**Hand-over after the visit to the university clinic**

The clinic wants a small mobile robot that drives itself round an empty consulting room and disinfects it with UV-C light, so that staff need not wheel a lamp stand between patients. Other clinics have asked for the same. We expect five a year, each built to order for one customer.

**What they supply**
- Two self-ballasted germicidal lamps: E27 cap, 120 V, 15 W, 41 mm across.
- A single-board computer, 80 x 100 mm, with holes on 58 x 86 mm.
- A depth camera, 90 x 25 x 25 mm, and a tracking camera, 108 x 24.5 x 12.5 mm. Both must look forward.

**Size and load**
- It passes a 400 mm gap between bed and wall.
- It stores under a 950 mm counter.
- One person carries it upstairs: 10 kg at most.
- The lamps' tubes start at least 650 mm above the floor, to shine over beds.
- The top can later take another 0.5 kg, for a third lamp.

**Driving and power**
- At least 0.4 m/s on smooth, dry indoor floors.
- Door sills of 10 mm and wheelchair ramps of 1 in 12.
- It stops before any drop of 20 mm or more, and feels furniture across its front.
- 0.7 hours between charges, with a total draw of 65 W from batteries of the 12 V class.

**People**
- The lamps go out when the room's door opens or the operator's radio link fails, and stay off if someone moves in the room beforehand.
- An emergency stop to ISO 13850 halts both light and motion. Releasing it starts nothing.
- Materials must live with the robot's own UV-C.

**Who builds it**
We are a small robot workshop with milling, turning, printing, laser cutting, sheet bending and an electronics bench. Outside suppliers do castings, mouldings, gears, springs, plating, painting and circuit boards.

# The design

## What tips it, and what stops it

Lamps above 650 mm on a footprint under 400 mm make a tall, light robot, so stability governs the layout. I estimate 8.6 kg, with the centre of mass 240 mm high and 12 mm ahead of the axle. The load cases are:

- **Ramp of 1 in 12 with 0.5 kg on top:** 9.1 x 9.81 x 0.083 = 7.4 N, plus about 2.7 N of rolling drag, so 10 N.
- **Sill of 10 mm:** about 25 N while a caster climbs, an estimate still to be tested.
- **Braking before a drop.**
- **Lamps, computer and motors together:** 65 W for 0.7 h.

## A low base under an open tower

| Choice | Alternative | Why it loses |
|---|---|---|
| Two drive wheels with a caster in front and one behind | Front caster only | It tips backward at atan(12/240) = 3°; the ramp is 4.8° |
| Open discs on posts | Closed skin of 0.8 mm steel, 318 across and 510 high | The skin weighs 3.2 kg against 0.7 kg of posts, which gives 11.1 kg |
| Separate batteries for base, lamps and computer | One 12 V, 5 Ah lead battery | 65 W for 0.7 h takes 3.8 Ah; at that rate it yields about 3 Ah |
| Drive wheels on sprung arms | Rigid wheels | A caster on a sill would lift them off the floor |

The base is 340 mm across. Four 318 mm discs stand with their tops at 150, 320, 490 and 660 mm. The heavy lead battery lies on the lowest, the computer and depth camera on the second, the inverter and tracking camera on the third, and the lamps on top. Their tubes run from 729 to 838 mm.

Two hoops of 6 mm bar guard the lamps, one in front and one behind. On a flat floor the robot falls on its base and its top disc, which keep the lamps' cups 16 mm off it. A bed's edge would strike the lamps first, so the hoops' legs stand 3.5 mm further out than the cups, and their tops 20 mm above the tubes. A narrow corner can still reach between them, so a bar from hoop to hoop outside each lamp must close that gap before release.

The top disc also shades the rest. The steepest ray past its rim passes about 235 mm from the axis at the base's top, well outside the 170 mm base. Apart from what comes down through holes, only reflected UV-C reaches what lies below.

## Wheels that press just hard enough

Each 72 mm wheel sits on a 60 mm arm that trails from a pivot 36 mm above the floor. The arm drops 25°, which is 25 mm. A spring pulls 29 N at a lever of 30 mm, so the wheel presses with 29 x 30/60 = 14.5 N.

More would cost stability. About the line from front roller to tyre, the weight holds the robot with 84.4 N x 76 mm = 6.4 N m. The far wheel's spring takes back 14.5 N x 168 mm = 2.4 N m. The remaining 4.0 N m allows 11° of tilt, and just over 10° with 0.5 kg on top. At 25 N a wheel, only about 6° would be left.

A trailing arm presses harder as it pulls forward. With a tyre friction of 0.6 the two wheels pull 27 N forward, but only 13 N backward.

## From motor to floor

Three spur stages of 12 to 48 teeth give 64 to 1, with modules of 0.5, 0.7 and 0.8. Their centre distances of 15, 21 and 24 mm add up to the arm's 60 mm, so the gear case is the arm. The motor lies on the pivot, inside the sleeve that the arm turns on.

| Per wheel | Needed | Available |
|---|---|---|
| Ramp | 5 N x 36 mm = 0.18 N m | 0.3 N m rated |
| Sill | 12.5 N x 36 mm = 0.45 N m | 0.7 N m peak |
| Motor at rated load | 0.3/(64 x 0.86) = 0.0055 N m | 0.008 N m |

At peak torque the output gear's teeth carry 0.7/0.0192 = 36 N, about 25 MPa in 5 mm wide acetal. The wheel overhangs its bearings: 23 N on the tyre becomes 23 x 27.5/15 = 42 N on the ball bearing, which is little beside a 686's static rating of about 440 N.

## Sills, edges and furniture

Plate, pads, strip and wheel modules end flush at 12 mm above the floor, with their screws sunk. Each caster fork has a 30° nose that slides up a 10 mm sill and leaves its roller 3.5 mm to climb.

Six infrared sensors look ahead. Two look down at the floor 86 mm in front of the front roller, two guard the wheels and two the rear. All the downward ones react to a drop of 15 mm.

The bumper wraps 81° to each side and slides 4 mm on four pins. Two leaf springs return it. The outer pins press the switches, so a knock on the nose or a flank reaches one.

## Keeping people out of the light

The stop button stands at the top disc's rear edge, 688 mm above the floor; on the lowest disc, at 180 mm, people would have to stoop for it. It faces up, because 6 N pushed sideways there would tip the robot. A downward press of 50 N, even on the head's rim, acts at most 27 mm outside the line from rear roller to tyre, which is 1.4 N m against the 5 N m that hold the robot. The lamps shine straight on the button, so its head and collar are aluminium. A yellow plate lies under it.

The button has two contacts. One cuts the drive supply, whereupon a relay on the main board shorts both motors. The other drops the latch relay, through which lamps and wheels are fed. Only a separate reset button pulls that relay in again. A supervised wireless door contact lies in the lamp relay's coil. The lamps also stay off until a wireless search button at the room's far end is pressed and the door then shut, within a minute. Four motion sensors watch the room for 30 s before the lamps light, and again at each halt. The computer's pulses hold the lamp relay only while the operator's link answers.

## Pieces for five robots a year

No mould pays at five a year. Shapes are printed, flat pieces are cut, and only what turns or carries a bolt's pull is machined or sawn.

| Pieces | Material | Process and what it asks |
|---|---|---|
| Chassis, cover, bumper, strip | PETG | Printed; screw slots and wide holes absorb shrinkage |
| Wheel housings, cheeks, gear cases, lids, hubs, caster sockets and forks | PETG | Printed; bearing, pin and shaft seats are reamed |
| Stop box, trays, camera stand, camera and sensor brackets | ASA | Printed; chosen for its resistance to sunlight, which doesn't prove it against UV-C |
| Discs | MDF, 6 mm | Laser-cut, painted; one shared hole pattern |
| Face plate, handle ring, centre panel, window | Acrylic | Laser-cut; the window is bent hot |
| Bottom plate, wheel caps | ABS | Cut from sheet |
| Tyre rings | Natural rubber | Laser-cut; two staggered rings a wheel |
| Posts | Aluminium 6061-T6 | Turned from 12 mm bar |
| Lamp guards | Aluminium 6061-T6 | 6 mm bar, bent cold round a former; ends threaded M6 |
| Stop plate | Aluminium 6061-T6 | Laser-cut, painted yellow |
| Wheel shafts, caster stems | Stainless 303 | Turned, knurled for pressing |
| Pivot sleeves, rollers | Acetal | Turned |
| Gears | Acetal wheels; brass and nylon pinions | Turned and hobbed |
| Standoffs with cores | PETG over stainless tube | Printed; sawn |
| Leaf and suspension springs | Stainless 301 and 304 | Cut and bent; coiled |
| Charging pads | Brass, nickel-plated | Laser-cut |
| Three circuit boards | FR4 | Etched and placed |

Three M6 bolts hold the tower. Set to 1.5 N m, each pulls about 1,250 N. The steel cores carry that past the printed standoffs, and 18 mm washers keep the MDF at 6 MPa.

Bought are the motors with encoders, bearings, switches, sensors, batteries, a 150 W inverter, lamp holders, the door receiver with its search button, and the radio.

## Leads

USB and supply leads pass through the discs' 50 mm centre holes. The stop button's four-core lead comes down at the rear, through an 8.5 mm hole in each middle disc. The 120 V leads stay between the third and top discs, double-insulated and clamped under each lamp holder. In the base, the cover's and bumper's leads have loops, so they are plugged in before those pieces go on.

## Building and service

Wheel modules and casters are built on the bench and screwed into the chassis. Sensors, main board, battery, cover and bumper follow. Each disc is equipped on the bench, then stacked and tightened upward. The lamps go in last, between the guard's hoops. Four screws free the base battery.

## Check against the brief

| Target | Verdict |
|---|---|
| 400 mm gap | Met: 340 mm |
| 950 mm high | Met: 858 mm, to the top of the lamp guards |
| 10 kg | To be weighed: 8.6 kg by estimate; ballast, the bars between the hoops, the computer's larger pack and the later 0.5 kg must share the other 1.4 kg |
| Tubes above 650 mm | Met: 729 mm |
| Supplied lamps, computer and cameras | Met: each has its own mount; both cameras face forward |
| 0.5 kg more on top | Met by calculation: stable past 10°, against the ramp's 4.8° |
| 0.4 m/s | To be tested: 133 rpm gives 0.5 m/s, which the controller caps at 0.4; that cap stands only if the robot then stops before a drop |
| 1 in 12 ramp | Met by calculation when climbing forward: at 10 kg it takes 11 N of the tyres' 27 N, and 0.2 N m a wheel of the rated 0.3 N m. Backward they grip with 13 N, which leaves only 2 N to spare, so the controller should climb ramps forward |
| 10 mm sill | Missed on a square edge, where the drive wheels need friction of √(36² − 26²)/26 = 0.96: may the clinic lay wedges there? Otherwise to be tested; forward only, with friction near 0.6; past a narrow sill the forward floor sensors see about 13 mm of the 15 mm drop that stops the robot |
| 20 mm drop | To be tested: stopping from 0.5 m/s within 75 mm needs friction of 0.7 or more, so the controller caps the speed at 0.4 m/s, lower down ramps: 10 kg x 0.4²/(2 x 0.075) = 11 N, within the 13 N at 0.6 |
| Contact across the front | Met straight ahead, up to 80 mm high; glancing knocks near the ends of the 162° are to be tested, since the bumper slides only rearward, and the depth camera must see higher edges |
| 0.7 h | To be tested: the computer's pack gives 1.2 Ah/1.5 A = 0.8 h, less a reserve; worn to 80% it gives only 0.64 h, so a larger one must replace it |
| 65 W, 12 V class | Voltage met: packs of 11.1 to 14.4 V. Draw to be measured: lamps 38, computer 17, base 10 W by estimate, with nothing to spare; if it is more, the computer must run in its 5 W mode |
| Door, radio link, motion | Provided; to be tested |
| ISO 13850 stop | Releasing starts nothing; with the drive cut, (7.4 − 2.7) x 10/9.1 = 5.2 N still pulls a 10 kg robot down a ramp, so a relay shorts the motors. That only slows it to a creep; if friction doesn't then hold it, which is to be tested, a spring-applied brake must; assessment still to be done |
| UV-C on materials | To be tested, first on the lamp holders' PBT and the top disc's paint, which the lamps light directly; if these fail, porcelain holders and an aluminium sheet over the disc must replace them |
| Disinfecting the room | Not shown: the dose on bed and furniture, from the lamps' UV-C output and the length of each halt, must be worked out and then measured |

Weak spots, and what must change:

- A push of 4.0 N m/0.66 m = 6 N at the top disc starts to tip the robot, until its underside grounds. Ballast low behind the axle, to be worked out within 10 kg, must raise this, though it adds drag at sills. There the tyres' 27 N leave only about 2 N to spare, so its mass and place wait for the sill test.
- Whether the lamp guards and the lamps' tubes outlast the shock of a fall is to be tested.
- Motion sensors miss a person who keeps still, so the operator must look through the room on the way to the search button and back.
- The dock charges only the base; the other two batteries are charged by hand.

Not yet in the model that follows:

- Release waits for the ballast.
- The wedges wait for the clinic's answer.
- The bars between the hoops and the computer's larger pack are still to be drawn.

design.py (build123d, millimetres) builds the pieces and their assembly, and ends with product, the parts list, where each made piece names the folder of its shop programs. Its other words: bodies: what moves as one, the first standing still; joins: how the copies of a body hold; joints: a tree, each at 0 in the pose drawn; stops: copies that meet at the end of a range; couples: gears, screws, belts and cables; followers: pushed along until they touch; rolls: how it runs on the floor; springs: their two ends; cables: drawn only; order: each copy with the way it comes from, and how far; show: about six seconds of the product at work; along: threaded on before the wire is fixed; bends: pressed aside as the other moves; yearly: how many are made in a year; spec: the ratings, loads, sizes and flows of such a product; drives: what moves each axis; tools: tool points with their payload. Part 1 of 5:

FILE: design.py
"""UV-C disinfection robot: a round two-wheeled base under an open tower of four discs with two germicidal lamps.

The front is -y and the robot's left is +x. Pieces of a wheel module are drawn in the arm's frame:
x along the arm from its pivot to the axle, y up, z outboard from the gear case's inner face.
"""

import math

from build123d import *


UP = (Align.CENTER, Align.CENTER, Align.MIN)
DOWN = (Align.CENTER, Align.CENTER, Align.MAX)
CUT = Mode.SUBTRACT
LEFT, RIGHT = 1, -1
SIDES = (LEFT, RIGHT)


def polar(radius, degrees):
    return radius * math.cos(math.radians(degrees)), radius * math.sin(math.radians(degrees))


def pairs(*spots):
    """Each spot on the left, then its twin on the right."""
    return [(side * x, y) for x, y in spots for side in SIDES]


# ---- Holes for screws
PILOT, CLEAR = 2.5, 3.3  # 2.9 thread-forming screw
SMALL_PILOT, SMALL_CLEAR = 1.9, 2.5  # 2.2 thread-forming screw
SWITCH_PILOT = 1.6  # 1.9 thread-forming screw
SINK, SMALL_SINK = 6.3, 4.4  # for ISO 7050, 2.9 and 2.2
BOSS_D, LEAD_IN = 7, 0.4
M3_CLEAR, M4_CLEAR, M6_CLEAR, M8_CLEAR = 3.4, 4.3, 6.6, 8.5

BASE_R = 170
BODY_R = 165  # behind the bumper
BODY_FROM = -18  # y at which the full body starts
WALL = 3
FLOOR_Z = 15  # underside of the chassis
FLOOR_TOP = FLOOR_Z + WALL
BELLY_Z = 12  # plate, pads, strip and wheel modules end flush here, their screws sunk, and pass over a 10 mm sill
BELLY_T = FLOOR_Z - BELLY_Z
FLOOR_FRONT_R = 155
SHOULDER_Z = 64
SHOULDER_R = 154
COVER_TOP = 76
COVER_Z = COVER_TOP - WALL
COVER_RIB_Z = 70
COVER_FRONT_R = 153
RIB = 2.5
RIB_TOP = 30
COVER_SCREWS = pairs((29, -143), (72, -127), (128, 66), (85, 115), (33, 141))
COVER_SCREW_Z = COVER_Z + 0.25  # under the sunk head
COVER_CLEAR, COVER_HEAD_ROOM = 3.8, 6.6  # cover and chassis may differ by 0.9 between the farthest screws
FACE_PLATE_R = 151
HANDLE_R = (106, 126)
PLATE_GAP = 0.3
FACE_T, HANDLE_T = 1.5, 2
FACE_SCREWS, FACE_BOSS_Z = pairs((130, 48)) + [(0, 139)], 67
BUTTON_AT, BUTTON_D = (0, 0), 12
SERIAL_AT, SERIAL_D = (28, 48), 14
STOP_LEAD_AT, STOP_LEAD_HOLE = (-28, 48), 14  # passes the lead's plug before the grommet goes in
GROMMET = (10, 18, 2)  # bore, outside, and thickness of each flange
BUZZER_AT, GRILLE_D = (20, 22), 3
GRILLE = [BUZZER_AT] + [(BUZZER_AT[0] + x, BUZZER_AT[1] + y) for x, y in (polar(5.5, 60 * k) for k in range(6))]

# ---- Bumper
BUMPER_HALF = 81  # degrees to each side of the front
BUMPER_WALL = 2.5
BUMPER_TRAVEL = 4
BUMPER_Z = FLOOR_Z - 0.4
BUMPER_FOOT_R, BUMPER_WAIST_Z = 167, 28
BUMPER_TOP, BUMPER_CROWN_R = 80, 157
LIP_R, LIP_Z = 148, COVER_TOP + FACE_T + 0.5
SEAM_R = 155
CUSP_Y, CUSP_HALF = -139, 29
WINDOW_Z, WINDOW_HALF, WINDOW_T = (41, SHOULDER_Z), 61, 1
WINDOW_H = WINDOW_Z[1] - WINDOW_Z[0] - 0.4
KNOB_Y, KNOB_D, KNOB_H, KNOB_SHANK, KNOB_SHANK_L = -154, 19, 9, 12, 5
DOCK_PLUG, DOCK_PLUG_IN = (7.8, 4.5, 7), 4  # JST PH, 3 poles, in the receiver's shank
STRIP_R, STRIP_HALF, STRIP_T, STRIP_BEVEL = (139, BUMPER_FOOT_R), 45, BUMPER_Z - BELLY_Z, 1.6
STRIP_SCREW_R = 163
STRIP_SCREWS = [polar(STRIP_SCREW_R, -90 + 9.2 * (k - 4.5)) for k in range(10)]
STRIP_HOLES, STRIP_FLOAT = STRIP_SCREWS[4:6], 0.4  # the middle two locate the strip; the others' seats are slotted so far each way
GUIDE_D, GUIDE_TOP = 8, 26
GUIDES = pairs((62, -130), (92, -111))
FACET_R, FACET_T, FACET_STEP = 153, 4, 16  # the chassis' front wall, one flat for each wall sensor
FACETS = [FACET_STEP * (k - 2.5) for k in range(6)]
WALL_SENSOR_Z = 53
# Two step sensors look down through the window at the floor 86 ahead of the front roller; the robot stops within 75.
# They have the floor at 79 and switch at 100, which is a drop of 15
STEP_ANGLE, STEP_R, STEP_Z, STEP_TILT = 16, 154.3, 61.2, 45
WALL_PORT, STEP_PORT, STEP_PORT_Z, BAFFLE = (10, 7), (7, 12), 48, 2  # one port for each lens, and the bar between the two
LEAF_FACET, LEAF_Z = FACETS[4], 35
LEAF_T, LEAF_W, LEAF_BEND_R = 0.4, 10, 2
LEAF_ROOT, LEAF_ARM, LEAF_TOE = 19, 39, 4
LEAF_RISE, LEAF_TURN, LEAF_FREE = 13, 45, 5  # degrees; free, it rises so much further
LEAF_HOLES = (6, 14)  # from the bend

# ---- Inside the base
PACK = (130, 46, 46)  # twelve sub-C cells
PACK_Y, PACK_PLAY = -74, 0.5
PLUG_BAY, PLUG_BAY_REAR = 64, -25  # behind the well and under the same plate, for the pack's plug
PACK_PLUG, PACK_PLUG_Y = (13, 13, 7), -37  # each half
PACK_LEAD_X, PACK_NOTCH = 25, 14
BOTTOM_R, BOTTOM_HALF, BOTTOM_REAR, BOTTOM_T = 134, 99, -21, BELLY_T
SIDE_RIB_FROM = -37
BOTTOM_SCREWS = pairs((73, -99), (60, -43))
PAD, PAD_T, PADS = 18, BELLY_T, pairs((46, -113))  # charging pads
PAD_SINK = 6.8  # for ISO 10642 M3
SENSOR = (9, 22, 1.6)  # infrared distance sensor module
SENSOR_EYE, SENSOR_PLUG, SENSOR_SCREW = (7, 13.6, 8), (4.5, 8, 6), 11
SENSOR_Y, SENSOR_PLAY, LENS_PITCH = (-7, SENSOR[1] - 7), 0.3, 7  # the board's ends, from the middle of the eye
CLIFF_Z = 43  # the cliff sensors' lenses have the floor at 35 and switch at 50, which is a drop of 15
REAR_CLIFFS = pairs((50, 143))  # 22 behind the rear roller when backing, which at 0.2 m/s takes 14 to stop
CLIFF_SIGHT, CLIFF_POST = ((-6, 6), (-8, 11)), (13, 17)  # the floor's opening; the width of the seat's pillar and the y of its back
RIM_CLIFF_ANGLE, RIM_CLIFF_R = 51, 158.5  # 100 ahead of each tyre's outer edge
BOARD_T, BOARD_CORNER = 1.6, 3
MAIN_BOARD, MAIN_AT = (156, 100), (0, 16, 42)
MAIN_HOLES = pairs((73, -45), (73, 45)) + [(0, -28), (-10, 43)]
SOCKET_H, ROW_Y = 6, 44
FRONT_ROW = ["cliff 4", "wall 1", "bump 2", "wall 2", "step 2", "wall 3", "dock", "wall 4", "step 1", "wall 5", "bump 1", "wall 6", "cliff 3"]
REAR_ROW = {"pack": -58, "stop": -36, "cliff 2": -22, "button": 2, "serial": 15, "cliff 1": 31, "pads": 56}
MAIN_SOCKETS = {name: (10 * (k - 6), -ROW_Y) for k, name in enumerate(FRONT_ROW)} | {name: (x, ROW_Y) for name, x in REAR_ROW.items()} | {
    "wheel 1": (72, -8), "wheel 2": (-72, -8), "drop 1": (72, -28), "drop 2": (-72, -28)}

# ---- Lever microswitch, 13 x 6
SWITCH = (12.8, 6.5, 5.8)
SWITCH_FOOT, SWITCH_PITCH = 1.5, 6.5
LEVER_HINGE, LEVER_L, LEVER_W = (-5.4, 5.3), 10.8, 3.2
LEVER_FREE, LEVER_END = 12.5, 2  # its slope, degrees; it switches at 5; the bumper presses it to 3.7, the lobe to 4.4
SWITCH_PAD = 3
# Each bump switch stands behind an outer guide pin, which goes the whole travel whether the knock comes on the nose or on that flank.
BUMP_REACH, BUMP_GAP = 10, 6.1  # from the hinge to the pin, and from the holes to the pin at its stop
BUMP_SWITCHES = pairs((GUIDES[2][0] - BUMP_REACH - LEVER_HINGE[0], GUIDES[2][1] + GUIDE_D / 2 + BUMPER_TRAVEL + BUMP_GAP))
BUMP_SCREWS = [(x + k * SWITCH_PITCH / 2, y) for x, y in BUMP_SWITCHES for k in (-1, 1)]
BUMP_SLOT, BUMP_SET = 1.8, 0.8  # for M1.6; the switch slides so far each way, and is clamped where it clicks 0.3 before the stop
BUMP_HEAD_Z, BUMP_HEAD_WAY = 18.8, (3.8, 5.4)  # each screw's head slides in a pocket of the floor

# ---- Wheel modules
TRACK, WHEEL_D = 235, 72
AXLE_Z = WHEEL_D / 2
WHEEL_MID = -9  # in the arm's frame
ARM_X = TRACK / 2 - WHEEL_MID
ARM_DROP = 25  # degrees
MODULES = (0.5, 0.7, 0.8)
PINION_TEETH, GEAR_TEETH, SHIFT, BACKLASH = 12, 48, 0.3, 0.08
STAGE = GEAR_TEETH // PINION_TEETH
SHAFTS = [sum(MODULES[:k]) * (PINION_TEETH + GEAR_TEETH) / 2 for k in range(4)]  # motor, two idlers, axle
ARM_L = SHAFTS[3]
GEAR_Z, GEAR_W = (5.5, 12, 6.5), (4, 4, 5)
GEAR_BORES = (6, 6, 8)
MOTOR_PINION_L, MOTOR_PINION_BORE = 4.5, 2.27
IDLER_Z, IDLER_L, SPIGOT_L = 5.3, 10.9, 4.2
PIN_D, PIN_L, PIN_Z = 3, 18, 1  # both ends are sunk, clear of housing and cheek
PRESS, RUN = 0.06, 0.04  # interference on a knurl, and running clearance
PLUG_GRIP = 0.04  # by which a socket is tighter than its plug
REAM = 0.03  # stock reamers come this much under and over
CASE_R = (15, 24)  # at the pivot and at the axle
CASE_FLOOR, CASE_H, LID_T = 5, 16.5, 4
CASE_ROOMS = (11.5, 13.5, 18.5, 21)
CASE_SCREWS = [(20, 17), (20, -17), (76, 19), (76, -19)]
FLANK = math.degrees(math.asin((CASE_R[1] - CASE_R[0]) / ARM_L))
BEARING = (6, 13, 5)  # 686
BEARING_Z, BEARING_LIP, BEARING_GRIP = 1, 10.5, 0.006  # the seat is k5
BUSH = (4, 8, 4)
HUB_BORE, HUB_THREAD, HUB_ACCESS = 5, 9, 9  # pressed on a knurl, kept by a screw, which a driver reaches through the housing
LOCK_WASHER = (3.2, 7, 0.5)
COLLAR_D, COLLAR_Z = 10, (GEAR_Z[2] + GEAR_W[2], CASE_H - 0.2)
SHAFT_TIP = CASE_H + LID_T - 0.2
MOTOR_D, MOTOR_L, MOTOR_SHAFT, MOTOR_SHAFT_L, MOTOR_BOSS = 27.7, 37.8, 2.3, 14, 10  # size 385
MOTOR_SCREWS = [(0, 8), (0, -8)]
SLEEVE_D, SLEEVE_BORE, SLEEVE_L, SLEEVE_END = 35, 28.2, 30, 4
SLEEVE_SPIGOT = (9.6, 7.6, 2)  # outside, bore and height
SLEEVE_EDGE, BOSS_POCKET, MOTOR_CLEAR = 0.8, (MOTOR_BOSS + 0.1, 2.2), 2.8
TYRE_T, TYRE_ROOT, TYRE_BORE, BLOCKS, BLOCK_ARC = 6, 68, 54, 18, 11
KEYS, KEY_W, KEY_H = 6, 6, 3
HUB_FLANGE_D, HUB_FLANGE_T, CAP_T, CAP_SCREW_R = 62, 2, 2, 20
HUB_Z, HUB_TOP = WHEEL_MID - TYRE_T, WHEEL_MID + TYRE_T + HUB_FLANGE_T
CAP_SCREWS = [polar(CAP_SCREW_R, 30 + 120 * k) for k in range(3)]
SIDE_PLAY = 0.4
HOUSING_Z = (-26.5, CASE_H + LID_T + SIDE_PLAY)
HOUSING_FOOT = (BELLY_Z - AXLE_Z, FLOOR_Z - AXLE_Z)
HOUSING_ENDS, HOUSING_REAR, HOUSING_TOP, HOUSING_WALL = (-33, 116), (98, 105), 30, 6
TUBE_R, TUBE_BORE = 20.5, SLEEVE_D + 0.4
MODULE_SCREWS = [(-28, -20.5), (-28, -6), (110.5, -20), (110.5, -3), (110.5, 14)]  # along the arm, and outboard
CHEEK_T, CHEEK_FROM, CHEEK_TOP = 4, 26, 36.5
CHEEK_FOOT, CHEEK_FOOT_SCREWS = ((45, 77), 37), [(50, 32), (72, 32)]
MODULE_BOSSES = [(side * (ARM_X + z), x - ARM_L) for side in SIDES for x, z in MODULE_SCREWS + CHEEK_FOOT_SCREWS]
CHEEK_SCREWS = [(sum(HOUSING_REAR) / 2, y) for y in (-14, 24)]
SPRING_POSTS, POST_D = ((-6, 30), (58, 30)), 5  # on the arm, on the cheek
SPRING_Z, SPRING_GAP, LUG_T = 5.5, 3, 4
# The spring pulls 29 N and presses its wheel down with 14.5 N: enough to grip, and so little that the robot stays on its wheels in a 10 degree tilt.
SPRING_D, SPRING_WIRE, SPRING_COILS, SPRING_FREE = 10, 1.2, 23, 45.2
HOOK_REACH = (POST_D + SPRING_WIRE) / 2  # each hook bears on the far side of its post; lengths run to the middle of the wire
SPRING_L = SPRING_POSTS[1][0] - SPRING_POSTS[0][0] + 2 * HOOK_REACH
HOOK_WASHER = (3.2, 9, 0.8)  # wider than the hook's eye
LOBE_R, LOBE_ARC = 21, (93, 110)  # on the lid, round the pivot
# The drop switch slides in slots like a bump switch's, and is clamped where it clicks as the wheel has dropped 13.
DROP_SWITCH_AT, DROP_SWITCH_TURN = (-2.2, 27.1), -15
# Lower stop: at full drop a nose on the gear case lands on a ledge of the housing's rear wall, which the tyre passes on its way in.
LEDGE_FROM, LEDGE_TOP, LEDGE_Z = 92, -18, 1
NOSE_LAP, NOSE_SOLE, NOSE_T, NOSE_ROOT = 3, 5, 5, [(72, -10), (77, -24)]

# ---- Casters
CASTERS = (-128, 128)
TRAIL, ROLLER_D, ROLLER_END_D, ROLLER_W = 7, 24, 20, 18
FORK_R, FORK_Z, FORK_FLATS = 21, (3.5, 35.5), 35  # the flats start the axle's drill square
RAMP_SLOPE, RAMP_HEEL = 30, -4.5  # the fork's nose slides up a 10 mm sill, taken at 0.2 m/s, and leaves the roller 3.5 to climb
ROLLER_ROOM = 1.5
CASTER_AXLE, ROLLER_BORE = (3, 30), 3.1
WELL_R, SOCKET_R, SOCKET_Z = 22.5, 25, (39, 47)
SOCKET_LUG, CASTER_GAP = (29, 6), 30
STEM_D, STEM_KNURL_L, STEM_COLLAR = 6, 9, (10, 1.5)
STEM_BUSH = (STEM_D, 10, 10, 14, 2)  # bore, outside, length, flange and its thickness
CLIP_GROOVE, CLIP_Z = (5, 0.8), SOCKET_Z[1] + 0.3 - FORK_Z[1]
STEM_TOP = CLIP_Z + 2.5

# ---- Tower
DISC_D, DISC_T, DISC_PITCH = 318, 6, 170
DECKS = [150 + k * DISC_PITCH for k in range(4)]  # the discs' top faces
CENTRE_HOLE = 50
POST_CIRCLE = 135.5
POST_RING = [polar(POST_CIRCLE, -90 + 60 * k) for k in range(6)]
INNER_POST = (0, -102)
BAYS = [POST_RING[0::2], POST_RING[1::2], [INNER_POST, *POST_RING[2::2]]]
REAR_FEET = pairs((81, 88))
STANDOFFS = [(0, -113), *REAR_FEET]
STANDOFF_Z = COVER_TOP + HANDLE_T
STANDOFF_WASHER = (6.4, 18, 1.6)  # on both faces of the disc: a bolt set to 1.5 N m presses the MDF with 6 MPa
STANDOFF_TOP = DECKS[0] - DISC_T - STANDOFF_WASHER[2]
STANDOFF_H = STANDOFF_TOP - STANDOFF_Z
STANDOFF_D, STANDOFF_FOOT = 12, 22
CORE_D, CORE_WALL, CORE_CLEAR = 8, 0.8, 8.3  # a steel tube in each standoff takes the bolt's pull from washer to insert
CORE_L = STANDOFF_TOP - COVER_TOP
INSERT_D, INSERT_L = 8, 12.7  # the hole for an M6 heat-set insert, whose 8.7 knurl melts into the wall
INSERT_BOSS_D, INSERT_BOSS_Z = 17, 60
STAND_BOLTS, BRACKET_BOLTS, STOP_BOLTS = pairs((30, -120)), pairs((65, -18)), pairs((45, 125))
REAR_GRID = pairs((15, 67), (15, 96))
CONVERTER_BOLTS = [(133, -23), (120, 36)]
STUD_HOLES, LEAD_TIE_HOLES = pairs((92, -35)), [(88, -104), (77, -62)]
SMALL_HOLES = STAND_BOLTS + BRACKET_BOLTS + STOP_BOLTS + REAR_GRID + STUD_HOLES + pairs(*CONVERTER_BOLTS, *LEAD_TIE_HOLES, (50, -45), (9, -55))
SLOT = ((55, 22), (44, 36))
SLOT_BOLTS = pairs(((SLOT[0][0] + SLOT[1][0]) / 2, (SLOT[0][1] + SLOT[1][1]) / 2))
STUDS = [STAND_BOLTS[1], STUD_HOLES[1]]
WASHER = (8.4, 24, 2)
COLUMN_D, COLUMN_L = 12, DISC_PITCH - DISC_T - 2 * WASHER[2]
STUD_D, STUD_PITCH, STUD_L, STUD_THREAD = 8, 1.25, (19, 15), (12, 9.5)  # below, above
COLUMN_EDGE, STUD_EDGE = 0.3, 0.8
TOP_BOLT_L, TOP_THREAD, TOP_DRILL = 20, 16, (6.8, 20)  # the top disc is bolted into its posts; the hole
NUTS, BOLT_HEADS = {1.6: (3.2, 1.3), 3: (5.5, 2.4), 4: (7, 3.2), 6: (10, 5.2), 8: (13, 6.8)}, {8: (13, 5.3)}  # across flats, height

# ---- First disc
BATTERY, BATTERY_AT = (90, 101, 70), (0, -37)  # lies on its back
CRADLE_T, CRADLE_H, CRADLE_WALL, CRADLE_PLAY = 3, 12, 2.5, 0.3  # the tray that keeps it from sliding
CRADLE_BOLTS, CRADLE_SINK = pairs((30, -60)), 9  # for ISO 10642 M4
BATTERY_TABS, TAB = (32, 55), (4.8, 7, 0.8)  # from the middle, and height; Faston 187
RECEPTACLE = (7.5, 18, 4.5)  # its sleeve covers the tab down to the battery's lid
LIPO, LIPO_SHIFT = (42, 36, 30), 14
LIPO_TIE = (BRACKET_BOLTS[0], SLOT[0])
T_PLUG_AT, BALANCE_AT, FUSE_AT = (42, -100, 4), (110, -36, 48), (102, -79, 35)  # x, y and turn
CLIP_Z0, CLIP_L = 12, 42
RELAY_BOARD, RELAY_AT = (108, 62), (0, 73)
RELAY_HOLES = pairs((48, -25), (48, 25))
RELAY_BOLTS = [(RELAY_AT[0] + x, RELAY_AT[1] + y) for x, y in RELAY_HOLES]
RELAY_SOCKETS = {"battery": (47, 0), "inverter": (-47, 0), "stop": (21, 24), "base": (36, 24), "reset": (-35, 26),
                 "signal": (21, -26), "presence 1": (34, -26), "presence 2": (-34, -26), "door": (-8, 26), "converter": (-46, 14)}
SPACER = (M4_CLEAR, 8, 5)
STOP_PANEL_Y, STOP_PANEL_T, STOP_Z, STOP_HOLE = 138, 3, 30, 16.2
STOP_FOOT_Y, STOP_FOOT_T, STOP_HALF, STOP_H = 108, 6, 76, 47
MAIN_SWITCH_X, MAIN_SWITCH_D, RESET_X = 61, 19, -61  # the stop box holds the stop's reset button, the main switch and the charging socket
MAIN_SWITCH_L, MAIN_SWITCH_TABS, MAIN_SWITCH_TRAVEL = (16, 30, 37), 4.75, 2.5  # thread, block and tabs behind the panel's face
STOP_GUSSET_X = 22
CHARGE_X, CHARGE_NECK, CHARGE_FLATS, CHARGE_L = 35, 12, 11, 14  # DC socket 5.5 x 2.5 for the tower battery's charger
CHARGE_FLANGE, CHARGE_MOUTH, CHARGE_PIN, CHARGE_NUT = (13.8, 2), (6.3, 10), 2.45, (14, 4.3)
CHARGE_TAG, CHARGE_TAG_PITCH, CHARGE_PANEL = (2.2, 0.4, 4.5), 4, 2
DOOR_RECEIVER, DOOR_FLANGE = (72, 36, 20), (102, 16, 2.5)  # hangs under the disc by the stop box's bolts
DOOR_LEAD_AT, DOOR_LEAD_HOLE = (-15, 114), 6

# ---- Second disc
BRACKET_WALL_Y, BRACKET_HALF, BRACKET_H = (-2, 3), 66, 98
FOOT_X, FOOT_Y, FOOT_T = (56, 76), (-42, 45), 5
GUSSET_T, GUSSET_H, ARCH_R = 4, 76, 28
DEPTH_CAMERA, DEPTH_Z, DEPTH_SCREWS = (90, 25, 25), 83, 45
COMPUTER, COMPUTER_Y, COMPUTER_HOLES = (80, 100), 78, pairs((29, -43), (29, 43))
TRAY_T, TRAY_H = 3, 10
BARREL_Y, USB_Y, USB_Z = -35, (-4, 14), (5.5, 13.5)  # the computer's sockets
CONVERTER = (70, 36)
CONVERTER_HOLES = [(side * math.dist(*CONVERTER_BOLTS) / 2, -12.5) for side in (-1, 1)]
CONVERTER_SOCKETS = {"in": (-29, 6), "out": (29, 6)}
CONVERTER_CONTROL = (-19, -13)
TERMINAL_PITCH, TERMINAL_MOUTH = 5, (4, 3.5)  # screw terminals: from the pins to the mouth, and its height

# ---- Third disc
STAND_HALF, STAND_R, STAND_REAR, STAND_T = 55, 156, -112, 4
STAND_FACE, STAND_H = -137, 82
TRACKER, TRACKER_Z, TRACKER_SCREWS = (108, 24.5, 12.5), 68, 50
LENSES, LENS_D = (-23, 41), 16
GLASS_T, RIM = 1, 1.5
INVERTER, INVERTER_AT = (103, 54, 42), (-20.5, REAR_FEET[1][1])
INVERTER_END, INVERTER_BEVEL, FLANGE_T = 3, (8, 10), 2.5
INVERTER_SCREWS, INVERTER_SCREW_D = pairs((22, 6), (21, 31)), 2.5  # y and z on both ends
OUTLET = (-6, 22)  # y and z on the inverter's end
MAINS_PLUG_L = 35
CORD_D, TWIN_D = 5, 2.4  # the left lamp's sheathed cord, and the right lamp's two double-insulated cores
CORE_SLEEVE = (TWIN_D - 0.2, 3.6, 14)
CORD_SLEEVE, CORD_SLEEVE_IN = (7.6, 9, 12), 10  # binds all three, so that the plug's grip holds them all

# ---- Top disc
LAMPS, LAMP_TURNS = pairs((121, -9)), (82, 55)
HOLDER_D, HOLDER_H, HOLDER_NECK, HOLDER_SCREWS = 53, 31, 38, 40
E27_D, E27_PITCH = 26.4, 3.63  # lamp cap to IEC 60061
CAP_Z, CUP_Z, CUP_D = 7, (34, 69), 41
CAP_DIMPLES, DIMPLE_D = 12, 2.4  # they crimp the cap to the cup
TUBE_D, TUBE_PITCH, LAMP_H = 12, 14, 178
GUARD_D, GUARD_HALF, GUARD_H, GUARD_BEND = 6, 142, 195, 40  # lamp guards; sizes run to the middle of the bar
GUARD_Y = (24, -42)  # one behind the lamps, one in front
GUARD_FEET = pairs(*[(GUARD_HALF, y) for y in GUARD_Y])
GUARD_FOOT, GUARD_THREAD = DISC_T + STANDOFF_WASHER[2] + NUTS[6][1] + 1.7, 23  # below the disc's top face, and length
STOP_AT, STOP_PLATE = POST_RING[3], (STOP_HOLE, 45, 1)  # no post ends there; the yellow plate's bore, outside and thickness
STOP_GRIP, STOP_NECK = DISC_T + STOP_PLATE[2], 11.5

# ---- Under each lamp holder, from its middle with x outward
CORD_SLOT, CORD_SLOT_X = (20, 13), -4
GRIP_X, GRIP_W, GRIP_T, GRIP_SQUEEZE, TWIN_Y = (-30, -1), 22, 10, 0.12, 4.7  # the bracket clamps the lamp's lead against the disc
SENSOR_PLATE_T, BOLT_BAR = 4, (16, 54)
PIR, PIR_DOME, PIR_SCREWS, PIR_BACK = (32, 24, 1.2), (23, 18), 28.5, 9  # motion sensor HC-SR501
PIR_AT, PIR_TURN, EAR_W = (-33, 31, -16.5), 45, 5.5  # each of the four watches a quarter of the room


def half_section(*points):
    """A closed outline of (radius, height) points, to revolve about z."""
    with BuildSketch(Plane.XZ) as section:
        Polygon(*points, align=None)
    return section.sketch


def outline(plane, *points):
    with BuildSketch(plane) as shape:
        Polygon(*points, align=None)
    return shape.sketch


def rounds(d, z0, z1, spots=((0, 0),), mode=Mode.ADD):
    """Upright bosses, or holes, from z0 to z1."""
    with Locations(*[(x, y, z0) for x, y in spots]):
        Cylinder(d / 2, z1 - z0, align=UP, mode=mode)


def lead_in(d, z, spots=((0, 0),), below=False):
    """Chamfers the mouth of a seat that opens upward, or downward, at z."""
    with Locations(*[Location((x, y, z), (180 * below, 0, 0)) for x, y in spots]):
        Cone(d / 2, d / 2 + LEAD_IN, LEAD_IN, align=DOWN, mode=CUT)


def sunk_holes(d, sink, places):
    """Countersunk screw holes; each place lies on the head's face, with z pointing out."""
    with Locations(*places):
        CounterSinkHole(d / 2, sink / 2, depth=BELLY_T, counter_sink_angle=90)


def sunk_slots(d, sink, travel, places):
    """Countersunk slots, in which the head seats up to travel each way along the place's x."""
    for place in places:
        sections = []
        for width in (sink, d):
            with BuildSketch(Plane(place).offset((width - sink) / 2)) as slot:
                SlotCenterToCenter(2 * travel, width)
            sections.append(slot.sketch)
        loft(sections, ruled=True, mode=CUT)
        extrude(sections[1], -BELLY_T, mode=CUT)


def at(spots, z, flip=False):
    """Upright, or upside down, at each spot."""
    return [Location((x, y, z), (180 * flip, 0, 0)) for x, y in spots]


def pillars(size, z0, z1, spots):
    with Locations(*[(x, y, z0) for x, y in spots]):
        Box(size, size, z1 - z0, align=UP)


def block(xs, ys, zs, mode=Mode.ADD):
    with Locations((sum(xs) / 2, sum(ys) / 2, sum(zs) / 2)):
        Box(*[abs(b - a) for a, b in (xs, ys, zs)], mode=mode)


def span(middle, size):
    return middle - size / 2, middle + size / 2


def front_sector(radius, half):
    """A slice of a disc, half degrees to each side of the front."""
    with BuildSketch() as sector:
        with BuildLine():
            arc = CenterArc((0, 0), radius, -90 - half, 2 * half)
            Polyline(arc @ 1, (0, 0), arc @ 0)
        make_face()
    return sector.sketch


def facet(angle, z, radius=FACET_R):
    """A place on the front wall: z points out of the wall and y up."""
    return Rot(0, 0, angle) * Location((0, -radius, z), (90, 0, 0))


def step_place(side):
    """A step sensor lies across the wall, its screw away from the middle."""
    return facet(side * STEP_ANGLE, STEP_Z, STEP_R) * Rot(STEP_TILT, 0, 0) * Rot(0, 180, 0) * Rot(0, 0, side * 90)


def rim_place(side):
    """A cliff sensor between the chassis' rim and the bumper, its screw toward the front."""
    return Rot(0, 0, side * RIM_CLIFF_ANGLE) * Location((0, -RIM_CLIFF_R, CLIFF_Z), (0, 0, side * 90))


def rear_cliff_places():
    return [Location((x, y, CLIFF_Z), (0, 0, 180)) for x, y in REAR_CLIFFS]


def handed(part, side):
    """The right module's piece is the left one's mirror image."""
    return part if side == LEFT else mirror(part, Plane.XZ)


# ================================================================ Base

def make_chassis():
    well = [size + 2 * PACK_PLAY for size in PACK]
    with BuildPart() as chassis:
        # Floor and rear wall
        with BuildSketch(Plane.XY.offset(FLOOR_Z)):
            Circle(BODY_R)
            with Locations((0, BODY_FROM)):
                Rectangle(2 * BASE_R, BASE_R, align=(Align.CENTER, Align.MAX), mode=CUT)
        extrude(amount=SHOULDER_Z - FLOOR_Z)
        rounds(2 * (BODY_R - WALL), FLOOR_TOP, SHOULDER_Z, mode=CUT)
        rounds(2 * FLOOR_FRONT_R, FLOOR_Z, FLOOR_TOP)
        # Front wall
        corners = [-90 + FACET_STEP * (k - 3) for k in range(7)]
        outer, inner = ([polar(r / math.cos(math.radians(FACET_STEP / 2)), a) for a in corners] for r in (FACET_R, FACET_R - FACET_T))
        extrude(outline(Plane.XY.offset(FLOOR_TOP), *outer, *inner[::-1]), COVER_RIB_Z - FLOOR_TOP, dir=(0, 0, 1))
        block(span(0, CASTER_GAP), (-BASE_R, CUSP_Y), (FLOOR_TOP, COVER_Z), CUT)
        # Battery well, open below, with a lip over each end of the pack
        block(span(0, well[0] + 2 * RIB), span(PACK_Y, well[1] + 2 * RIB), (FLOOR_TOP, SHOULDER_Z))
        block(span(0, 12), (PACK_Y - well[1] / 2 - RIB, PACK_Y - well[1] / 2), (SHOULDER_Z, COVER_RIB_Z))
        pack_top = FLOOR_Z + PACK[2] + 0.25
        room = [(well[0] / 2, FLOOR_Z), (well[0] / 2, pack_top - PACK_PLAY), (well[0] / 2 - 3, pack_top + 3 - PACK_PLAY),
                (well[0] / 2 - 3, SHOULDER_Z + 1)]
        extrude(outline(Plane.XZ.offset(-PACK_Y), *room, *[(-x, z) for x, z in room[::-1]]), well[1] / 2, both=True, mode=CUT)
        # Bay for the pack's plug, open below, and a gabled notch for its lead in the well's wall
        wall = PACK_Y + well[1] / 2
        block(span(0, PLUG_BAY + 2 * RIB), (wall, PLUG_BAY_REAR + RIB), (FLOOR_TOP, RIB_TOP))
        block(span(0, PLUG_BAY), (wall + RIB, PLUG_BAY_REAR), (FLOOR_Z, RIB_TOP), CUT)
        left, right = span(PACK_LEAD_X, PACK_NOTCH)
        notch = [(left, FLOOR_Z), (right, FLOOR_Z), (right, RIB_TOP), (PACK_LEAD_X, RIB_TOP + PACK_NOTCH / 2), (left, RIB_TOP)]
        extrude(outline(Plane.XZ.offset(-wall), *notch), RIB, dir=(0, 1, 0), mode=CUT)
        # Ribs and pillars
        cross = COVER_SCREWS[4][1]
        block(span(0, 2 * COVER_SCREWS[4][0]), span(cross, RIB), (FLOOR_TOP, RIB_TOP))
        for side in SIDES:
            block(span(side * (ARM_X + HOUSING_Z[0] - 4), RIB), (SIDE_RIB_FROM, cross + 66), (FLOOR_TOP, RIB_TOP))
            block(span(side * 40, RIB), (PACK_Y + well[1] / 2, BODY_R - 8), (FLOOR_TOP, RIB_TOP))
        for x, y in COVER_SCREWS[4:]:
            with Locations(Rot(0, 0, math.degrees(math.atan2(y, x)))):
                block((math.hypot(x, y), BODY_R - 1), span(0, RIB), (FLOOR_TOP, SHOULDER_Z - 4))
        pillars(BOSS_D, FLOOR_TOP, COVER_RIB_Z, COVER_SCREWS)
        rounds(PILOT, COVER_RIB_Z - 12, COVER_RIB_Z, COVER_SCREWS, CUT)
        pillars(INSERT_BOSS_D, FLOOR_TOP, INSERT_BOSS_Z, REAR_FEET)
        board_screws = [(MAIN_AT[0] + x, MAIN_AT[1] + y) for x, y in MAIN_HOLES]
        pillars(BOSS_D, FLOOR_TOP, MAIN_AT[2], board_screws)
        rounds(PILOT, MAIN_AT[2] - 10, MAIN_AT[2], board_screws, CUT)
        # Bosses for what is screwed on from below
        pillars(BOSS_D, FLOOR_TOP, FLOOR_Z + 11, MODULE_BOSSES + BOTTOM_SCREWS)
        rounds(PILOT, FLOOR_Z, FLOOR_Z + 11, MODULE_BOSSES + BOTTOM_SCREWS, CUT)
        # Openings for wheel modules, casters and pads
        for side in SIDES:
            block((side * (ARM_X + HOUSING_Z[0] - 0.5), side * FLOOR_FRONT_R), (-ARM_L - TUBE_R - 1, HOUSING_REAR[1] - ARM_L + 0.5),
                  (FLOOR_Z, FLOOR_TOP), CUT)
            block((side * 73, side * ARM_X), span(-ARM_L, SLEEVE_D + 2), (FLOOR_Z, FLOOR_TOP), CUT)
        rounds(2 * WELL_R, FLOOR_Z, FLOOR_TOP, [(0, y) for y in CASTERS], CUT)
        rounds(CLEAR, FLOOR_Z, FLOOR_TOP, CASTER_SCREWS, CUT)
        rounds(M3_CLEAR, FLOOR_Z, FLOOR_TOP, PADS, CUT)
        # Slots that guide and stop the bumper, and seats of its switches
        for x, y in GUIDES:
            block(span(x, GUIDE_D + 0.5), (y - GUIDE_D / 2, y + GUIDE_D / 2 + BUMPER_TRAVEL), (FLOOR_Z, FLOOR_TOP), CUT)
        for x, y in BUMP_SWITCHES:
            block(span(x, SWITCH[0] + 1), span(y, 9), (FLOOR_TOP, FLOOR_TOP + SWITCH_PAD))
        with BuildSketch(Plane.XY.offset(FLOOR_Z)):
            with Locations(*BUMP_SCREWS):
                SlotCenterToCenter(2 * BUMP_SET, BUMP_SLOT, rotation=90)
        extrude(amount=WALL + SWITCH_PAD, mode=CUT)
        for x, y in BUMP_SCREWS:
            block(span(x, BUMP_HEAD_WAY[0]), span(y, BUMP_HEAD_WAY[1]), (FLOOR_Z, BUMP_HEAD_Z), CUT)
        # Rear cliff sensors: a pillar with a grooved corbel for each, beside its opening in the floor
        lip, front, back, foot = SENSOR_EYE[1] / 2 + SENSOR_PLAY, CLIFF_SIGHT[1][1], CLIFF_POST[1], FLOOR_TOP - CLIFF_Z
        for place in rear_cliff_places():
            post = [(lip, SENSOR[2]), (lip, -4), (front, lip - front - 4), (front, foot), (back, foot), (back, SENSOR[2])]
            extrude(outline(Plane(place * Plane.YZ.location), *post), CLIFF_POST[0] / 2, both=True)
            with Locations(place):
                block(span(0, SENSOR[0] + SENSOR_PLAY), (0, back), (0, SENSOR[2]), CUT)
                block(*CLIFF_SIGHT, (foot - WALL, foot), CUT)
                rounds(SMALL_PILOT, -6, 0, [(0, SENSOR_SCREW)], CUT)
        half, behind = SENSOR[0] / 2, SENSOR[2] + SENSOR_PLUG[2]
        for side in SIDES:
            # Corbel at the wall's end for the cliff sensor ahead of the wheel
            root = half + FACET_T
            corbel = [(side * x, z) for x, z in ((-half, 0), (-half, -4), (half, -4 - SENSOR[0]), (half, foot), (root, foot), (root, 0))]
            extrude(outline(Plane(rim_place(side) * Location((0, SENSOR_Y[1], 0), (90, 0, 0))), *corbel),
                    SENSOR_Y[1] - SENSOR_EYE[1] / 2 - SENSOR_PLAY, dir=rim_place(side).y_axis.direction * -1)
            with Locations(rim_place(side)):
                block(span(0, SENSOR[0] + SENSOR_PLAY), SENSOR_Y, (0, COVER_RIB_Z - CLIFF_Z), CUT)
                rounds(SMALL_PILOT, -6, 0, [(0, SENSOR_SCREW)], CUT)
            # Slanted seat of the step sensor, with a notch for its socket
            with Locations(step_place(side)):
                pocket = (SENSOR_Y[0] - SENSOR_PLAY, SENSOR_Y[1] + SENSOR_PLAY)
                block((-side * (half + 2), side * half), pocket, (-2.5, behind))
                block(span(0, SENSOR[0] + 2 * SENSOR_PLAY), pocket, (-SENSOR_EYE[2], SENSOR[2]), CUT)
                block((-side * (SENSOR_PLUG[0] / 2 + SENSOR_PLAY), side * SENSOR[0]), span(0, SENSOR_PLUG[1] + 2 * SENSOR_PLAY), (0, behind + 3), CUT)
                rounds(SMALL_PILOT, 0, behind + 3, [(0, SENSOR_SCREW)], CUT)
        # Holes and bosses in the front wall for sensors and leaf springs
        for angle in FACETS:
            with Locations(facet(angle, WALL_SENSOR_Z)):
                block(span(0, SENSOR_PLUG[0] + 1), span(0, SENSOR_PLUG[1] + 1), (-FACET_T, 0), CUT)
                with Locations((0, SENSOR_SCREW, -FACET_T)):
                    Cone(2.5, 3.7, 1.2, align=DOWN)
                rounds(SMALL_PILOT, -FACET_T - 1.2, 0, [(0, SENSOR_SCREW)], CUT)
        for side in SIDES:
            with Locations(facet(side * LEAF_FACET, LEAF_Z)):
                with Locations((side * LEAF_HOLES[0], 0, -FACET_T)):  # the other screw goes on into a pillar
                    Cone(3, 5.2, 2.2, align=DOWN)
                rounds(PILOT, -8, 0, [(side * x, 0) for x in LEAF_HOLES], CUT)
    return chassis.part


CASTER_SCREWS = [spot for y in CASTERS for spot in pairs((SOCKET_LUG[0], y - math.copysign(SOCKET_LUG[1], y)))]


def make_top_cover():
    with BuildPart() as cover:
        # Rounded shoulder behind the bumper
        with BuildSketch(Plane.XZ):
            with BuildLine():
                RadiusArc((BODY_R, SHOULDER_Z), (SHOULDER_R, COVER_TOP), -14)
                Polyline((SHOULDER_R, COVER_TOP), (0, COVER_TOP), (0, COVER_Z), (SHOULDER_R, COVER_Z))
                RadiusArc((SHOULDER_R, COVER_Z), (BODY_R - WALL, SHOULDER_Z), 11)
                Line((BODY_R - WALL, SHOULDER_Z), (BODY_R, SHOULDER_Z))
            make_face()
        revolve(axis=Axis.Z)
        block(span(0, 2 * BASE_R), (-BASE_R, BODY_FROM), (SHOULDER_Z, COVER_TOP), CUT)
        rounds(2 * COVER_FRONT_R, COVER_Z, COVER_TOP)
        # Ribs, screw pads and bosses for the tower
        with BuildSketch(Plane.XY.offset(COVER_RIB_Z)):
            add(front_sector(COVER_FRONT_R, 3 * FACET_STEP))
            Circle(COVER_FRONT_R - WALL, mode=CUT)
            with Locations(*[(x, 0) for x in (-REAR_FEET[0][0], REAR_FEET[0][0])]):
                Rectangle(RIB, 230)
            with Locations((0, STANDOFFS[0][1]), (0, REAR_FEET[0][1])):
                Rectangle(2 * REAR_FEET[0][0] + RIB, RIB)
            with Locations((0, CUSP_Y)):
                Rectangle(RIB, 60, align=(Align.CENTER, Align.MIN))
        extrude(amount=COVER_Z - COVER_RIB_Z)
        rounds(BOSS_D + 3, COVER_RIB_Z, COVER_Z, COVER_SCREWS)
        rounds(BOSS_D, FACE_BOSS_Z, COVER_Z, FACE_SCREWS)
        rounds(INSERT_BOSS_D, INSERT_BOSS_Z, COVER_Z, STANDOFFS)
        rounds(COVER_CLEAR, COVER_RIB_Z, COVER_TOP, COVER_SCREWS, CUT)
        rounds(COVER_HEAD_ROOM, COVER_SCREW_Z, COVER_TOP, COVER_SCREWS, CUT)
        rounds(PILOT, FACE_BOSS_Z, COVER_TOP, FACE_SCREWS, CUT)
        rounds(INSERT_D, INSERT_BOSS_Z, COVER_TOP, STANDOFFS, CUT)
        # Openings for button, serial socket, stop lead, buzzer and dock receiver
        rounds(BUTTON_D + 0.4, COVER_Z, COVER_TOP, [BUTTON_AT], CUT)
        rounds(SERIAL_D + 0.4, COVER_Z, COVER_TOP, [SERIAL_AT], CUT)
        rounds(GROMMET[1] + 2, COVER_Z, COVER_TOP, [STOP_LEAD_AT], CUT)
        rounds(GRILLE_D, COVER_Z, COVER_TOP, GRILLE, CUT)
        rounds(KNOB_SHANK + 4, COVER_RIB_Z, COVER_TOP, [(0, KNOB_Y + BUMPER_TRAVEL - 1)], CUT)
    return cover.part


def make_face_plate():
    with BuildPart() as plate:
        with BuildSketch():
            Circle(FACE_PLATE_R)
            Circle(HANDLE_R[1] + PLATE_GAP, mode=CUT)
            with Locations((0, KNOB_Y + BUMPER_TRAVEL - 1)):
                Circle(KNOB_SHANK / 2 + 2, mode=CUT)
            with Locations(*FACE_SCREWS):
                Circle(CLEAR / 2, mode=CUT)
        extrude(amount=FACE_T)
    return plate.part


def make_handle_ring():
    with BuildPart() as ring:
        with BuildSketch():
            Circle(HANDLE_R[1])
            Circle(HANDLE_R[0], mode=CUT)
            with Locations(*STANDOFFS):
                Circle(CORE_CLEAR / 2, mode=CUT)
        extrude(amount=HANDLE_T)
    return ring.part


def make_centre_panel():
    with BuildPart() as panel:
        with BuildSketch():
            Circle(HANDLE_R[0] - PLATE_GAP)
            for spot, d in ((BUTTON_AT, BUTTON_D + 0.4), (SERIAL_AT, SERIAL_D + 0.4), (STOP_LEAD_AT, STOP_LEAD_HOLE)):
                with Locations(spot):
                    Circle(d / 2, mode=CUT)
            with Locations(*GRILLE):
                Circle(GRILLE_D / 2, mode=CUT)
        extrude(amount=FACE_T)
    return panel.part

def make_bumper():
    inside = BASE_R - BUMPER_WALL
    with BuildPart() as bumper:
        with BuildSketch(Plane.XZ.rotated((0, 0, -90 - BUMPER_HALF))):
            with BuildLine():
                Polyline((BUMPER_FOOT_R, BUMPER_Z), (BASE_R, BUMPER_WAIST_Z), (BASE_R, SHOULDER_Z))
                RadiusArc((BASE_R, SHOULDER_Z), (BUMPER_CROWN_R, BUMPER_TOP), -17)
                Polyline((BUMPER_CROWN_R, BUMPER_TOP), (SEAM_R + 0.5, BUMPER_TOP), (SEAM_R, BUMPER_TOP - 0.7), (SEAM_R - 0.5, BUMPER_TOP),
                         (LIP_R, BUMPER_TOP), (LIP_R, LIP_Z), (BUMPER_CROWN_R - 1, LIP_Z))
                RadiusArc((BUMPER_CROWN_R - 1, LIP_Z), (inside, SHOULDER_Z), 14.5)
                Polyline((inside, SHOULDER_Z), (inside, BUMPER_WAIST_Z), (BUMPER_FOOT_R - BUMPER_WALL, BUMPER_Z), (BUMPER_FOOT_R, BUMPER_Z))
            make_face()
        revolve(axis=Axis.Z, revolution_arc=2 * BUMPER_HALF)
        # Cusp and seat of the dock receiver
        with BuildSketch(Plane.XY.offset(LIP_Z)) as cusp:
            Polygon((-CUSP_HALF, -LIP_R), (0, -SEAM_R + 1), (CUSP_HALF, -LIP_R), (CUSP_HALF, -LIP_R + 2), (0, CUSP_Y + 2), (-CUSP_HALF, -LIP_R + 2),
                    align=None)
            fillet(cusp.vertices().sort_by(Axis.Y)[-1], 14)
            with Locations((0, KNOB_Y)):
                Circle(KNOB_D / 2 + 1)
        extrude(amount=BUMPER_TOP - LIP_Z)
        rounds(KNOB_SHANK + 0.2, COVER_Z, BUMPER_TOP, [(0, KNOB_Y)], CUT)
        # Rebate for the window
        with BuildSketch(Plane.XY.offset(WINDOW_Z[0])):
            add(front_sector(BASE_R + 1, WINDOW_HALF + 0.1))
            Circle(BASE_R - WINDOW_T, mode=CUT)
        extrude(amount=WINDOW_Z[1] - WINDOW_Z[0], mode=CUT)
        # Ports; the bar between each two lies against the window, and keeps the emitter's glare from the receiver
        with Locations(*[facet(angle, WALL_SENSOR_Z + k * (WALL_PORT[1] + BAFFLE) / 2, BASE_R) for angle in FACETS for k in (-1, 1)]):
            Box(*WALL_PORT, 4 * BUMPER_WALL, mode=CUT)
        with Locations(*[facet(side * STEP_ANGLE, STEP_PORT_Z, BASE_R) for side in SIDES]):
            with GridLocations(STEP_PORT[0] + BAFFLE, 0, 2, 1):
                Box(*STEP_PORT, 4 * BUMPER_WALL, mode=CUT)
        # Bosses for the strip
        rounds(BOSS_D, BUMPER_Z, BUMPER_WAIST_Z - 1, STRIP_SCREWS)
        rounds(SMALL_PILOT, BUMPER_Z, BUMPER_Z + 11, STRIP_SCREWS, CUT)
    return bumper.part


def make_bumper_window():
    with BuildPart() as window:
        with BuildSketch():
            add(front_sector(BASE_R, WINDOW_HALF))
            Circle(BASE_R - WINDOW_T, mode=CUT)
        extrude(amount=WINDOW_H)
    return window.part


def make_bumper_strip():
    with BuildPart() as strip:
        with BuildSketch():
            add(front_sector(STRIP_R[1], STRIP_HALF))
            Circle(STRIP_R[0], mode=CUT)
            with Locations((0, CASTERS[0] - BUMPER_TRAVEL)):
                Circle(WELL_R + 0.5, mode=CUT)
        extrude(amount=-STRIP_T)
        chamfer(strip.edges().group_by(Axis.Z)[0].sort_by(SortBy.LENGTH)[-1], STRIP_BEVEL)
        sunk_holes(SMALL_CLEAR, SMALL_SINK, at(STRIP_HOLES, -STRIP_T, flip=True))
        # Each slot points at the strip's middle, the way that the two prints shrink
        slots = [Pos(x, y, -STRIP_T) * Rot(0, 0, math.degrees(math.atan2(y + STRIP_SCREW_R, x))) * Rot(180, 0, 0)
                 for x, y in STRIP_SCREWS if (x, y) not in STRIP_HOLES]
        sunk_slots(SMALL_CLEAR, SMALL_SINK, STRIP_FLOAT, slots)
        rounds(GUIDE_D, 0, GUIDE_TOP - BUMPER_Z, GUIDES)
        chamfer(strip.edges().group_by(Axis.Z)[-1], 0.8)
    return strip.part


def make_leaf_spring():
    """The root lies on z = 0 along -x; the arm rises toward +x and ends in a toe that slides on the bumper."""
    with BuildPart() as leaf:
        with BuildSketch(Plane.XZ):
            with BuildLine():
                root = Line((-LEAF_ROOT, LEAF_T / 2), (0, LEAF_T / 2))
                heel = JernArc(root @ 1, root % 1, LEAF_BEND_R + LEAF_T / 2, LEAF_RISE)
                arm = PolarLine(heel @ 1, LEAF_ARM, LEAF_RISE)
                knee = JernArc(arm @ 1, arm % 1, LEAF_BEND_R + LEAF_T / 2, -LEAF_TURN)
                PolarLine(knee @ 1, LEAF_TOE, LEAF_RISE - LEAF_TURN)
            trace(line_width=LEAF_T)
        extrude(amount=LEAF_W / 2, both=True)
        rounds(CLEAR, 0, LEAF_T, [(-x, 0) for x in LEAF_HOLES], CUT)
    return leaf.part


def make_bottom_plate():
    with BuildPart() as plate:
        with BuildSketch():
            Circle(BOTTOM_R)
            with Locations((0, BOTTOM_REAR)):
                Rectangle(2 * BOTTOM_HALF, BOTTOM_REAR - PADS[0][1] - PAD / 2 - PLATE_GAP, align=(Align.CENTER, Align.MAX), mode=Mode.INTERSECT)
        extrude(amount=BOTTOM_T)
        sunk_holes(CLEAR, SINK, at(BOTTOM_SCREWS, 0, flip=True))
    return plate.part


def make_charging_pad():
    with BuildPart() as pad:
        with BuildSketch():
            RectangleRounded(PAD, PAD, 2)
        extrude(amount=-PAD_T)
        CounterSinkHole(M3_CLEAR / 2, PAD_SINK / 2, counter_sink_angle=90)
    return pad.part


def circuit_board(size, holes, hole_d):
    with BuildPart() as board:
        with BuildSketch():
            RectangleRounded(*size, BOARD_CORNER)
            with Locations(*holes):
                Circle(hole_d / 2, mode=CUT)
        extrude(amount=BOARD_T)
    return board.part


def make_main_board():
    return circuit_board(MAIN_BOARD, MAIN_HOLES, 3.2)


# ================================================================ Wheel module

def tip_diameter(module, teeth, shift):
    return module * (teeth + 2 + 2 * shift)


def gear_outline(module, teeth, shift):
    """Involute teeth of 20 degrees, the first centred on +x."""
    pitch, slope = module * teeth / 2, math.radians(20)
    base, tip, root = pitch * math.cos(slope), tip_diameter(module, teeth, shift) / 2, pitch - module * (1.25 - shift)
    thickness = module * (math.pi / 2 + 2 * shift * math.tan(slope)) - BACKLASH

    def half_angle(radius):
        roll = math.acos(min(base / radius, 1))
        return math.degrees(thickness / (2 * pitch) + math.tan(slope) - slope - math.tan(roll) + roll)

    radii, step = (root, (max(root, base) + tip) / 2, tip), 360 / teeth
    with BuildSketch() as gear:
        with BuildLine():
            for k in range(teeth):
                rising, falling = ([polar(r, k * step + way * half_angle(r)) for r in radii] for way in (-1, 1))
                ThreePointArc(*rising)
                ThreePointArc(rising[-1], polar(tip, k * step), falling[-1])
                ThreePointArc(*falling[::-1])
                ThreePointArc(falling[0], polar(root, (k + 0.5) * step), polar(root, (k + 1) * step - half_angle(root)))
        make_face()
    return gear.sketch


def make_motor_pinion():
    with BuildPart() as pinion:
        extrude(gear_outline(MODULES[0], PINION_TEETH, SHIFT), MOTOR_PINION_L)
        Hole(MOTOR_PINION_BORE / 2)
    return pinion.part


def idler_pinion(stage):
    """The knurled spigot below the teeth takes the wheel of the stage before."""
    with BuildPart() as pinion:
        extrude(gear_outline(MODULES[stage], PINION_TEETH, SHIFT), IDLER_L - SPIGOT_L)
        rounds(GEAR_BORES[stage - 1] + PRESS, -SPIGOT_L, 0)
        chamfer(pinion.edges().group_by(Axis.Z)[0], 0.3)
        Hole((PIN_D + REAM) / 2)
    return pinion.part


def make_second_pinion():
    return idler_pinion(1)


def make_third_pinion():
    return idler_pinion(2)


def gear_wheel(stage):
    with BuildPart() as wheel:
        extrude(gear_outline(MODULES[stage], GEAR_TEETH, -SHIFT), GEAR_W[stage])
        Hole(GEAR_BORES[stage] / 2)
        lead_in(GEAR_BORES[stage], GEAR_W[stage])
    return wheel.part


def make_first_gear():
    return gear_wheel(0)


def make_second_gear():
    return gear_wheel(1)


def make_output_gear():
    return gear_wheel(2)


def case_outline():
    with BuildSketch() as shape:
        ends = [(x, 0) for x in (0, ARM_L)]
        touch = [[(x + polar(r, way * (90 + FLANK))[0], polar(r, way * (90 + FLANK))[1]) for (x, _), r in zip(ends, CASE_R)] for way in (-1, 1)]
        Polygon(*touch[0], *touch[1][::-1], align=None)
        for end, r in zip(ends, CASE_R):
            with Locations(end):
                Circle(r)
        with Locations(*CASE_SCREWS):
            Circle(4)
    return shape.sketch


IDLERS = [(x, 0) for x in SHAFTS[1:3]]
AXLE = [(ARM_L, 0)]


def gear_case(side):
    lug = SPRING_POSTS[0]
    with BuildPart() as case:
        extrude(case_outline(), CASE_H)
        # Lug and post for the spring
        with BuildSketch():
            Polygon((-12, 8), (9, 10), (lug[0] + 4, lug[1] - SPRING_D / 2), (lug[0] + 4, lug[1]), (lug[0] - 4, lug[1]), align=None)
            with Locations(lug):
                Circle(4.2)
        extrude(amount=LUG_T)
        rounds(POST_D, LUG_T, LUG_T + SPRING_GAP, [lug])
        rounds(PILOT, 0, LUG_T + SPRING_GAP, [lug], CUT)
        # Nose for the lower stop, laid out as it stands at full drop
        tip = LEDGE_FROM + NOSE_LAP
        nose = outline(Plane.XY, (tip - NOSE_SOLE, LEDGE_TOP), (tip, LEDGE_TOP), (tip, LEDGE_TOP + NOSE_T), *NOSE_ROOT)
        extrude(nose.rotate(Axis.Z, ARM_DROP), CASE_H)
        # Room for the gears
        for x, r in zip(SHAFTS, CASE_ROOMS):
            rounds(2 * r, CASE_FLOOR, CASE_H, [(x, 0)], CUT)
        # Seats of bearing, dowels and pivot sleeve
        rounds(BEARING[1] + 4, CASE_FLOOR, BEARING_Z + BEARING[2], AXLE)
        rounds(BEARING[1] - REAM, BEARING_Z, CASE_H, AXLE, CUT)
        lead_in(BEARING[1] - REAM, BEARING_Z + BEARING[2], AXLE)
        rounds(BEARING_LIP, 0, BEARING_Z, AXLE, CUT)
        rounds(PIN_D - REAM, 0, CASE_FLOOR, IDLERS, CUT)
        lead_in(PIN_D - REAM, CASE_FLOOR, IDLERS)
        rounds(SLEEVE_SPIGOT[0], 0, CASE_FLOOR, mode=CUT)
        lead_in(SLEEVE_SPIGOT[0], 0, below=True)
        rounds(MOTOR_CLEAR, 0, CASE_FLOOR, MOTOR_SCREWS, CUT)
        rounds(SMALL_PILOT, CASE_H - 10, CASE_H, CASE_SCREWS, CUT)
    return handed(case.part, side)


def make_left_gear_case():
    return gear_case(LEFT)


def make_right_gear_case():
    return gear_case(RIGHT)


def gear_lid(side):
    lead, tail = LOBE_ARC
    with BuildPart() as lid:
        with BuildSketch():
            add(case_outline())
            # Lobe that presses the drop switch from half of the arm's drop onward
            with BuildLine():
                crest = CenterArc((0, 0), LOBE_R, lead, tail - lead)
                Polyline(crest @ 1, polar(CASE_R[0] - 1, tail + 25), polar(CASE_R[0] - 1, lead - 15), crest @ 0)
            make_face()
        extrude(amount=LID_T)
        rounds(PIN_D + REAM, 0, LID_T, IDLERS, CUT)
        lead_in(PIN_D + REAM, 0, IDLERS, below=True)
        rounds(BUSH[1] - REAM, 0, LID_T, AXLE, CUT)
        lead_in(BUSH[1] - REAM, LID_T, AXLE)
        with Locations(*[(x, y, LID_T) for x, y in CASE_SCREWS]):
            CounterBoreHole(SMALL_CLEAR / 2, 2.4, LID_T / 2)
    return handed(lid.part, side)


def make_left_gear_lid():
    return gear_lid(LEFT)


def make_right_gear_lid():
    return gear_lid(RIGHT)


def make_pivot_sleeve():
    r, (spigot, bore, high) = SLEEVE_D / 2, SLEEVE_SPIGOT
    with BuildPart() as sleeve:
        revolve(half_section((0, high), (spigot / 2 - RUN, high), (spigot / 2 - RUN, 0), (r, 0), (r, SLEEVE_EDGE - SLEEVE_L),
                             (r - SLEEVE_EDGE, -SLEEVE_L), (0, -SLEEVE_L)), Axis.Z)
        rounds(SLEEVE_BORE, -SLEEVE_L, -SLEEVE_END, mode=CUT)
        rounds(BOSS_POCKET[0], -SLEEVE_END, BOSS_POCKET[1] - SLEEVE_END, mode=CUT)
        rounds(bore, -SLEEVE_END, high, mode=CUT)
        rounds(MOTOR_CLEAR, -SLEEVE_END, 0, MOTOR_SCREWS, CUT)
    return sleeve.part
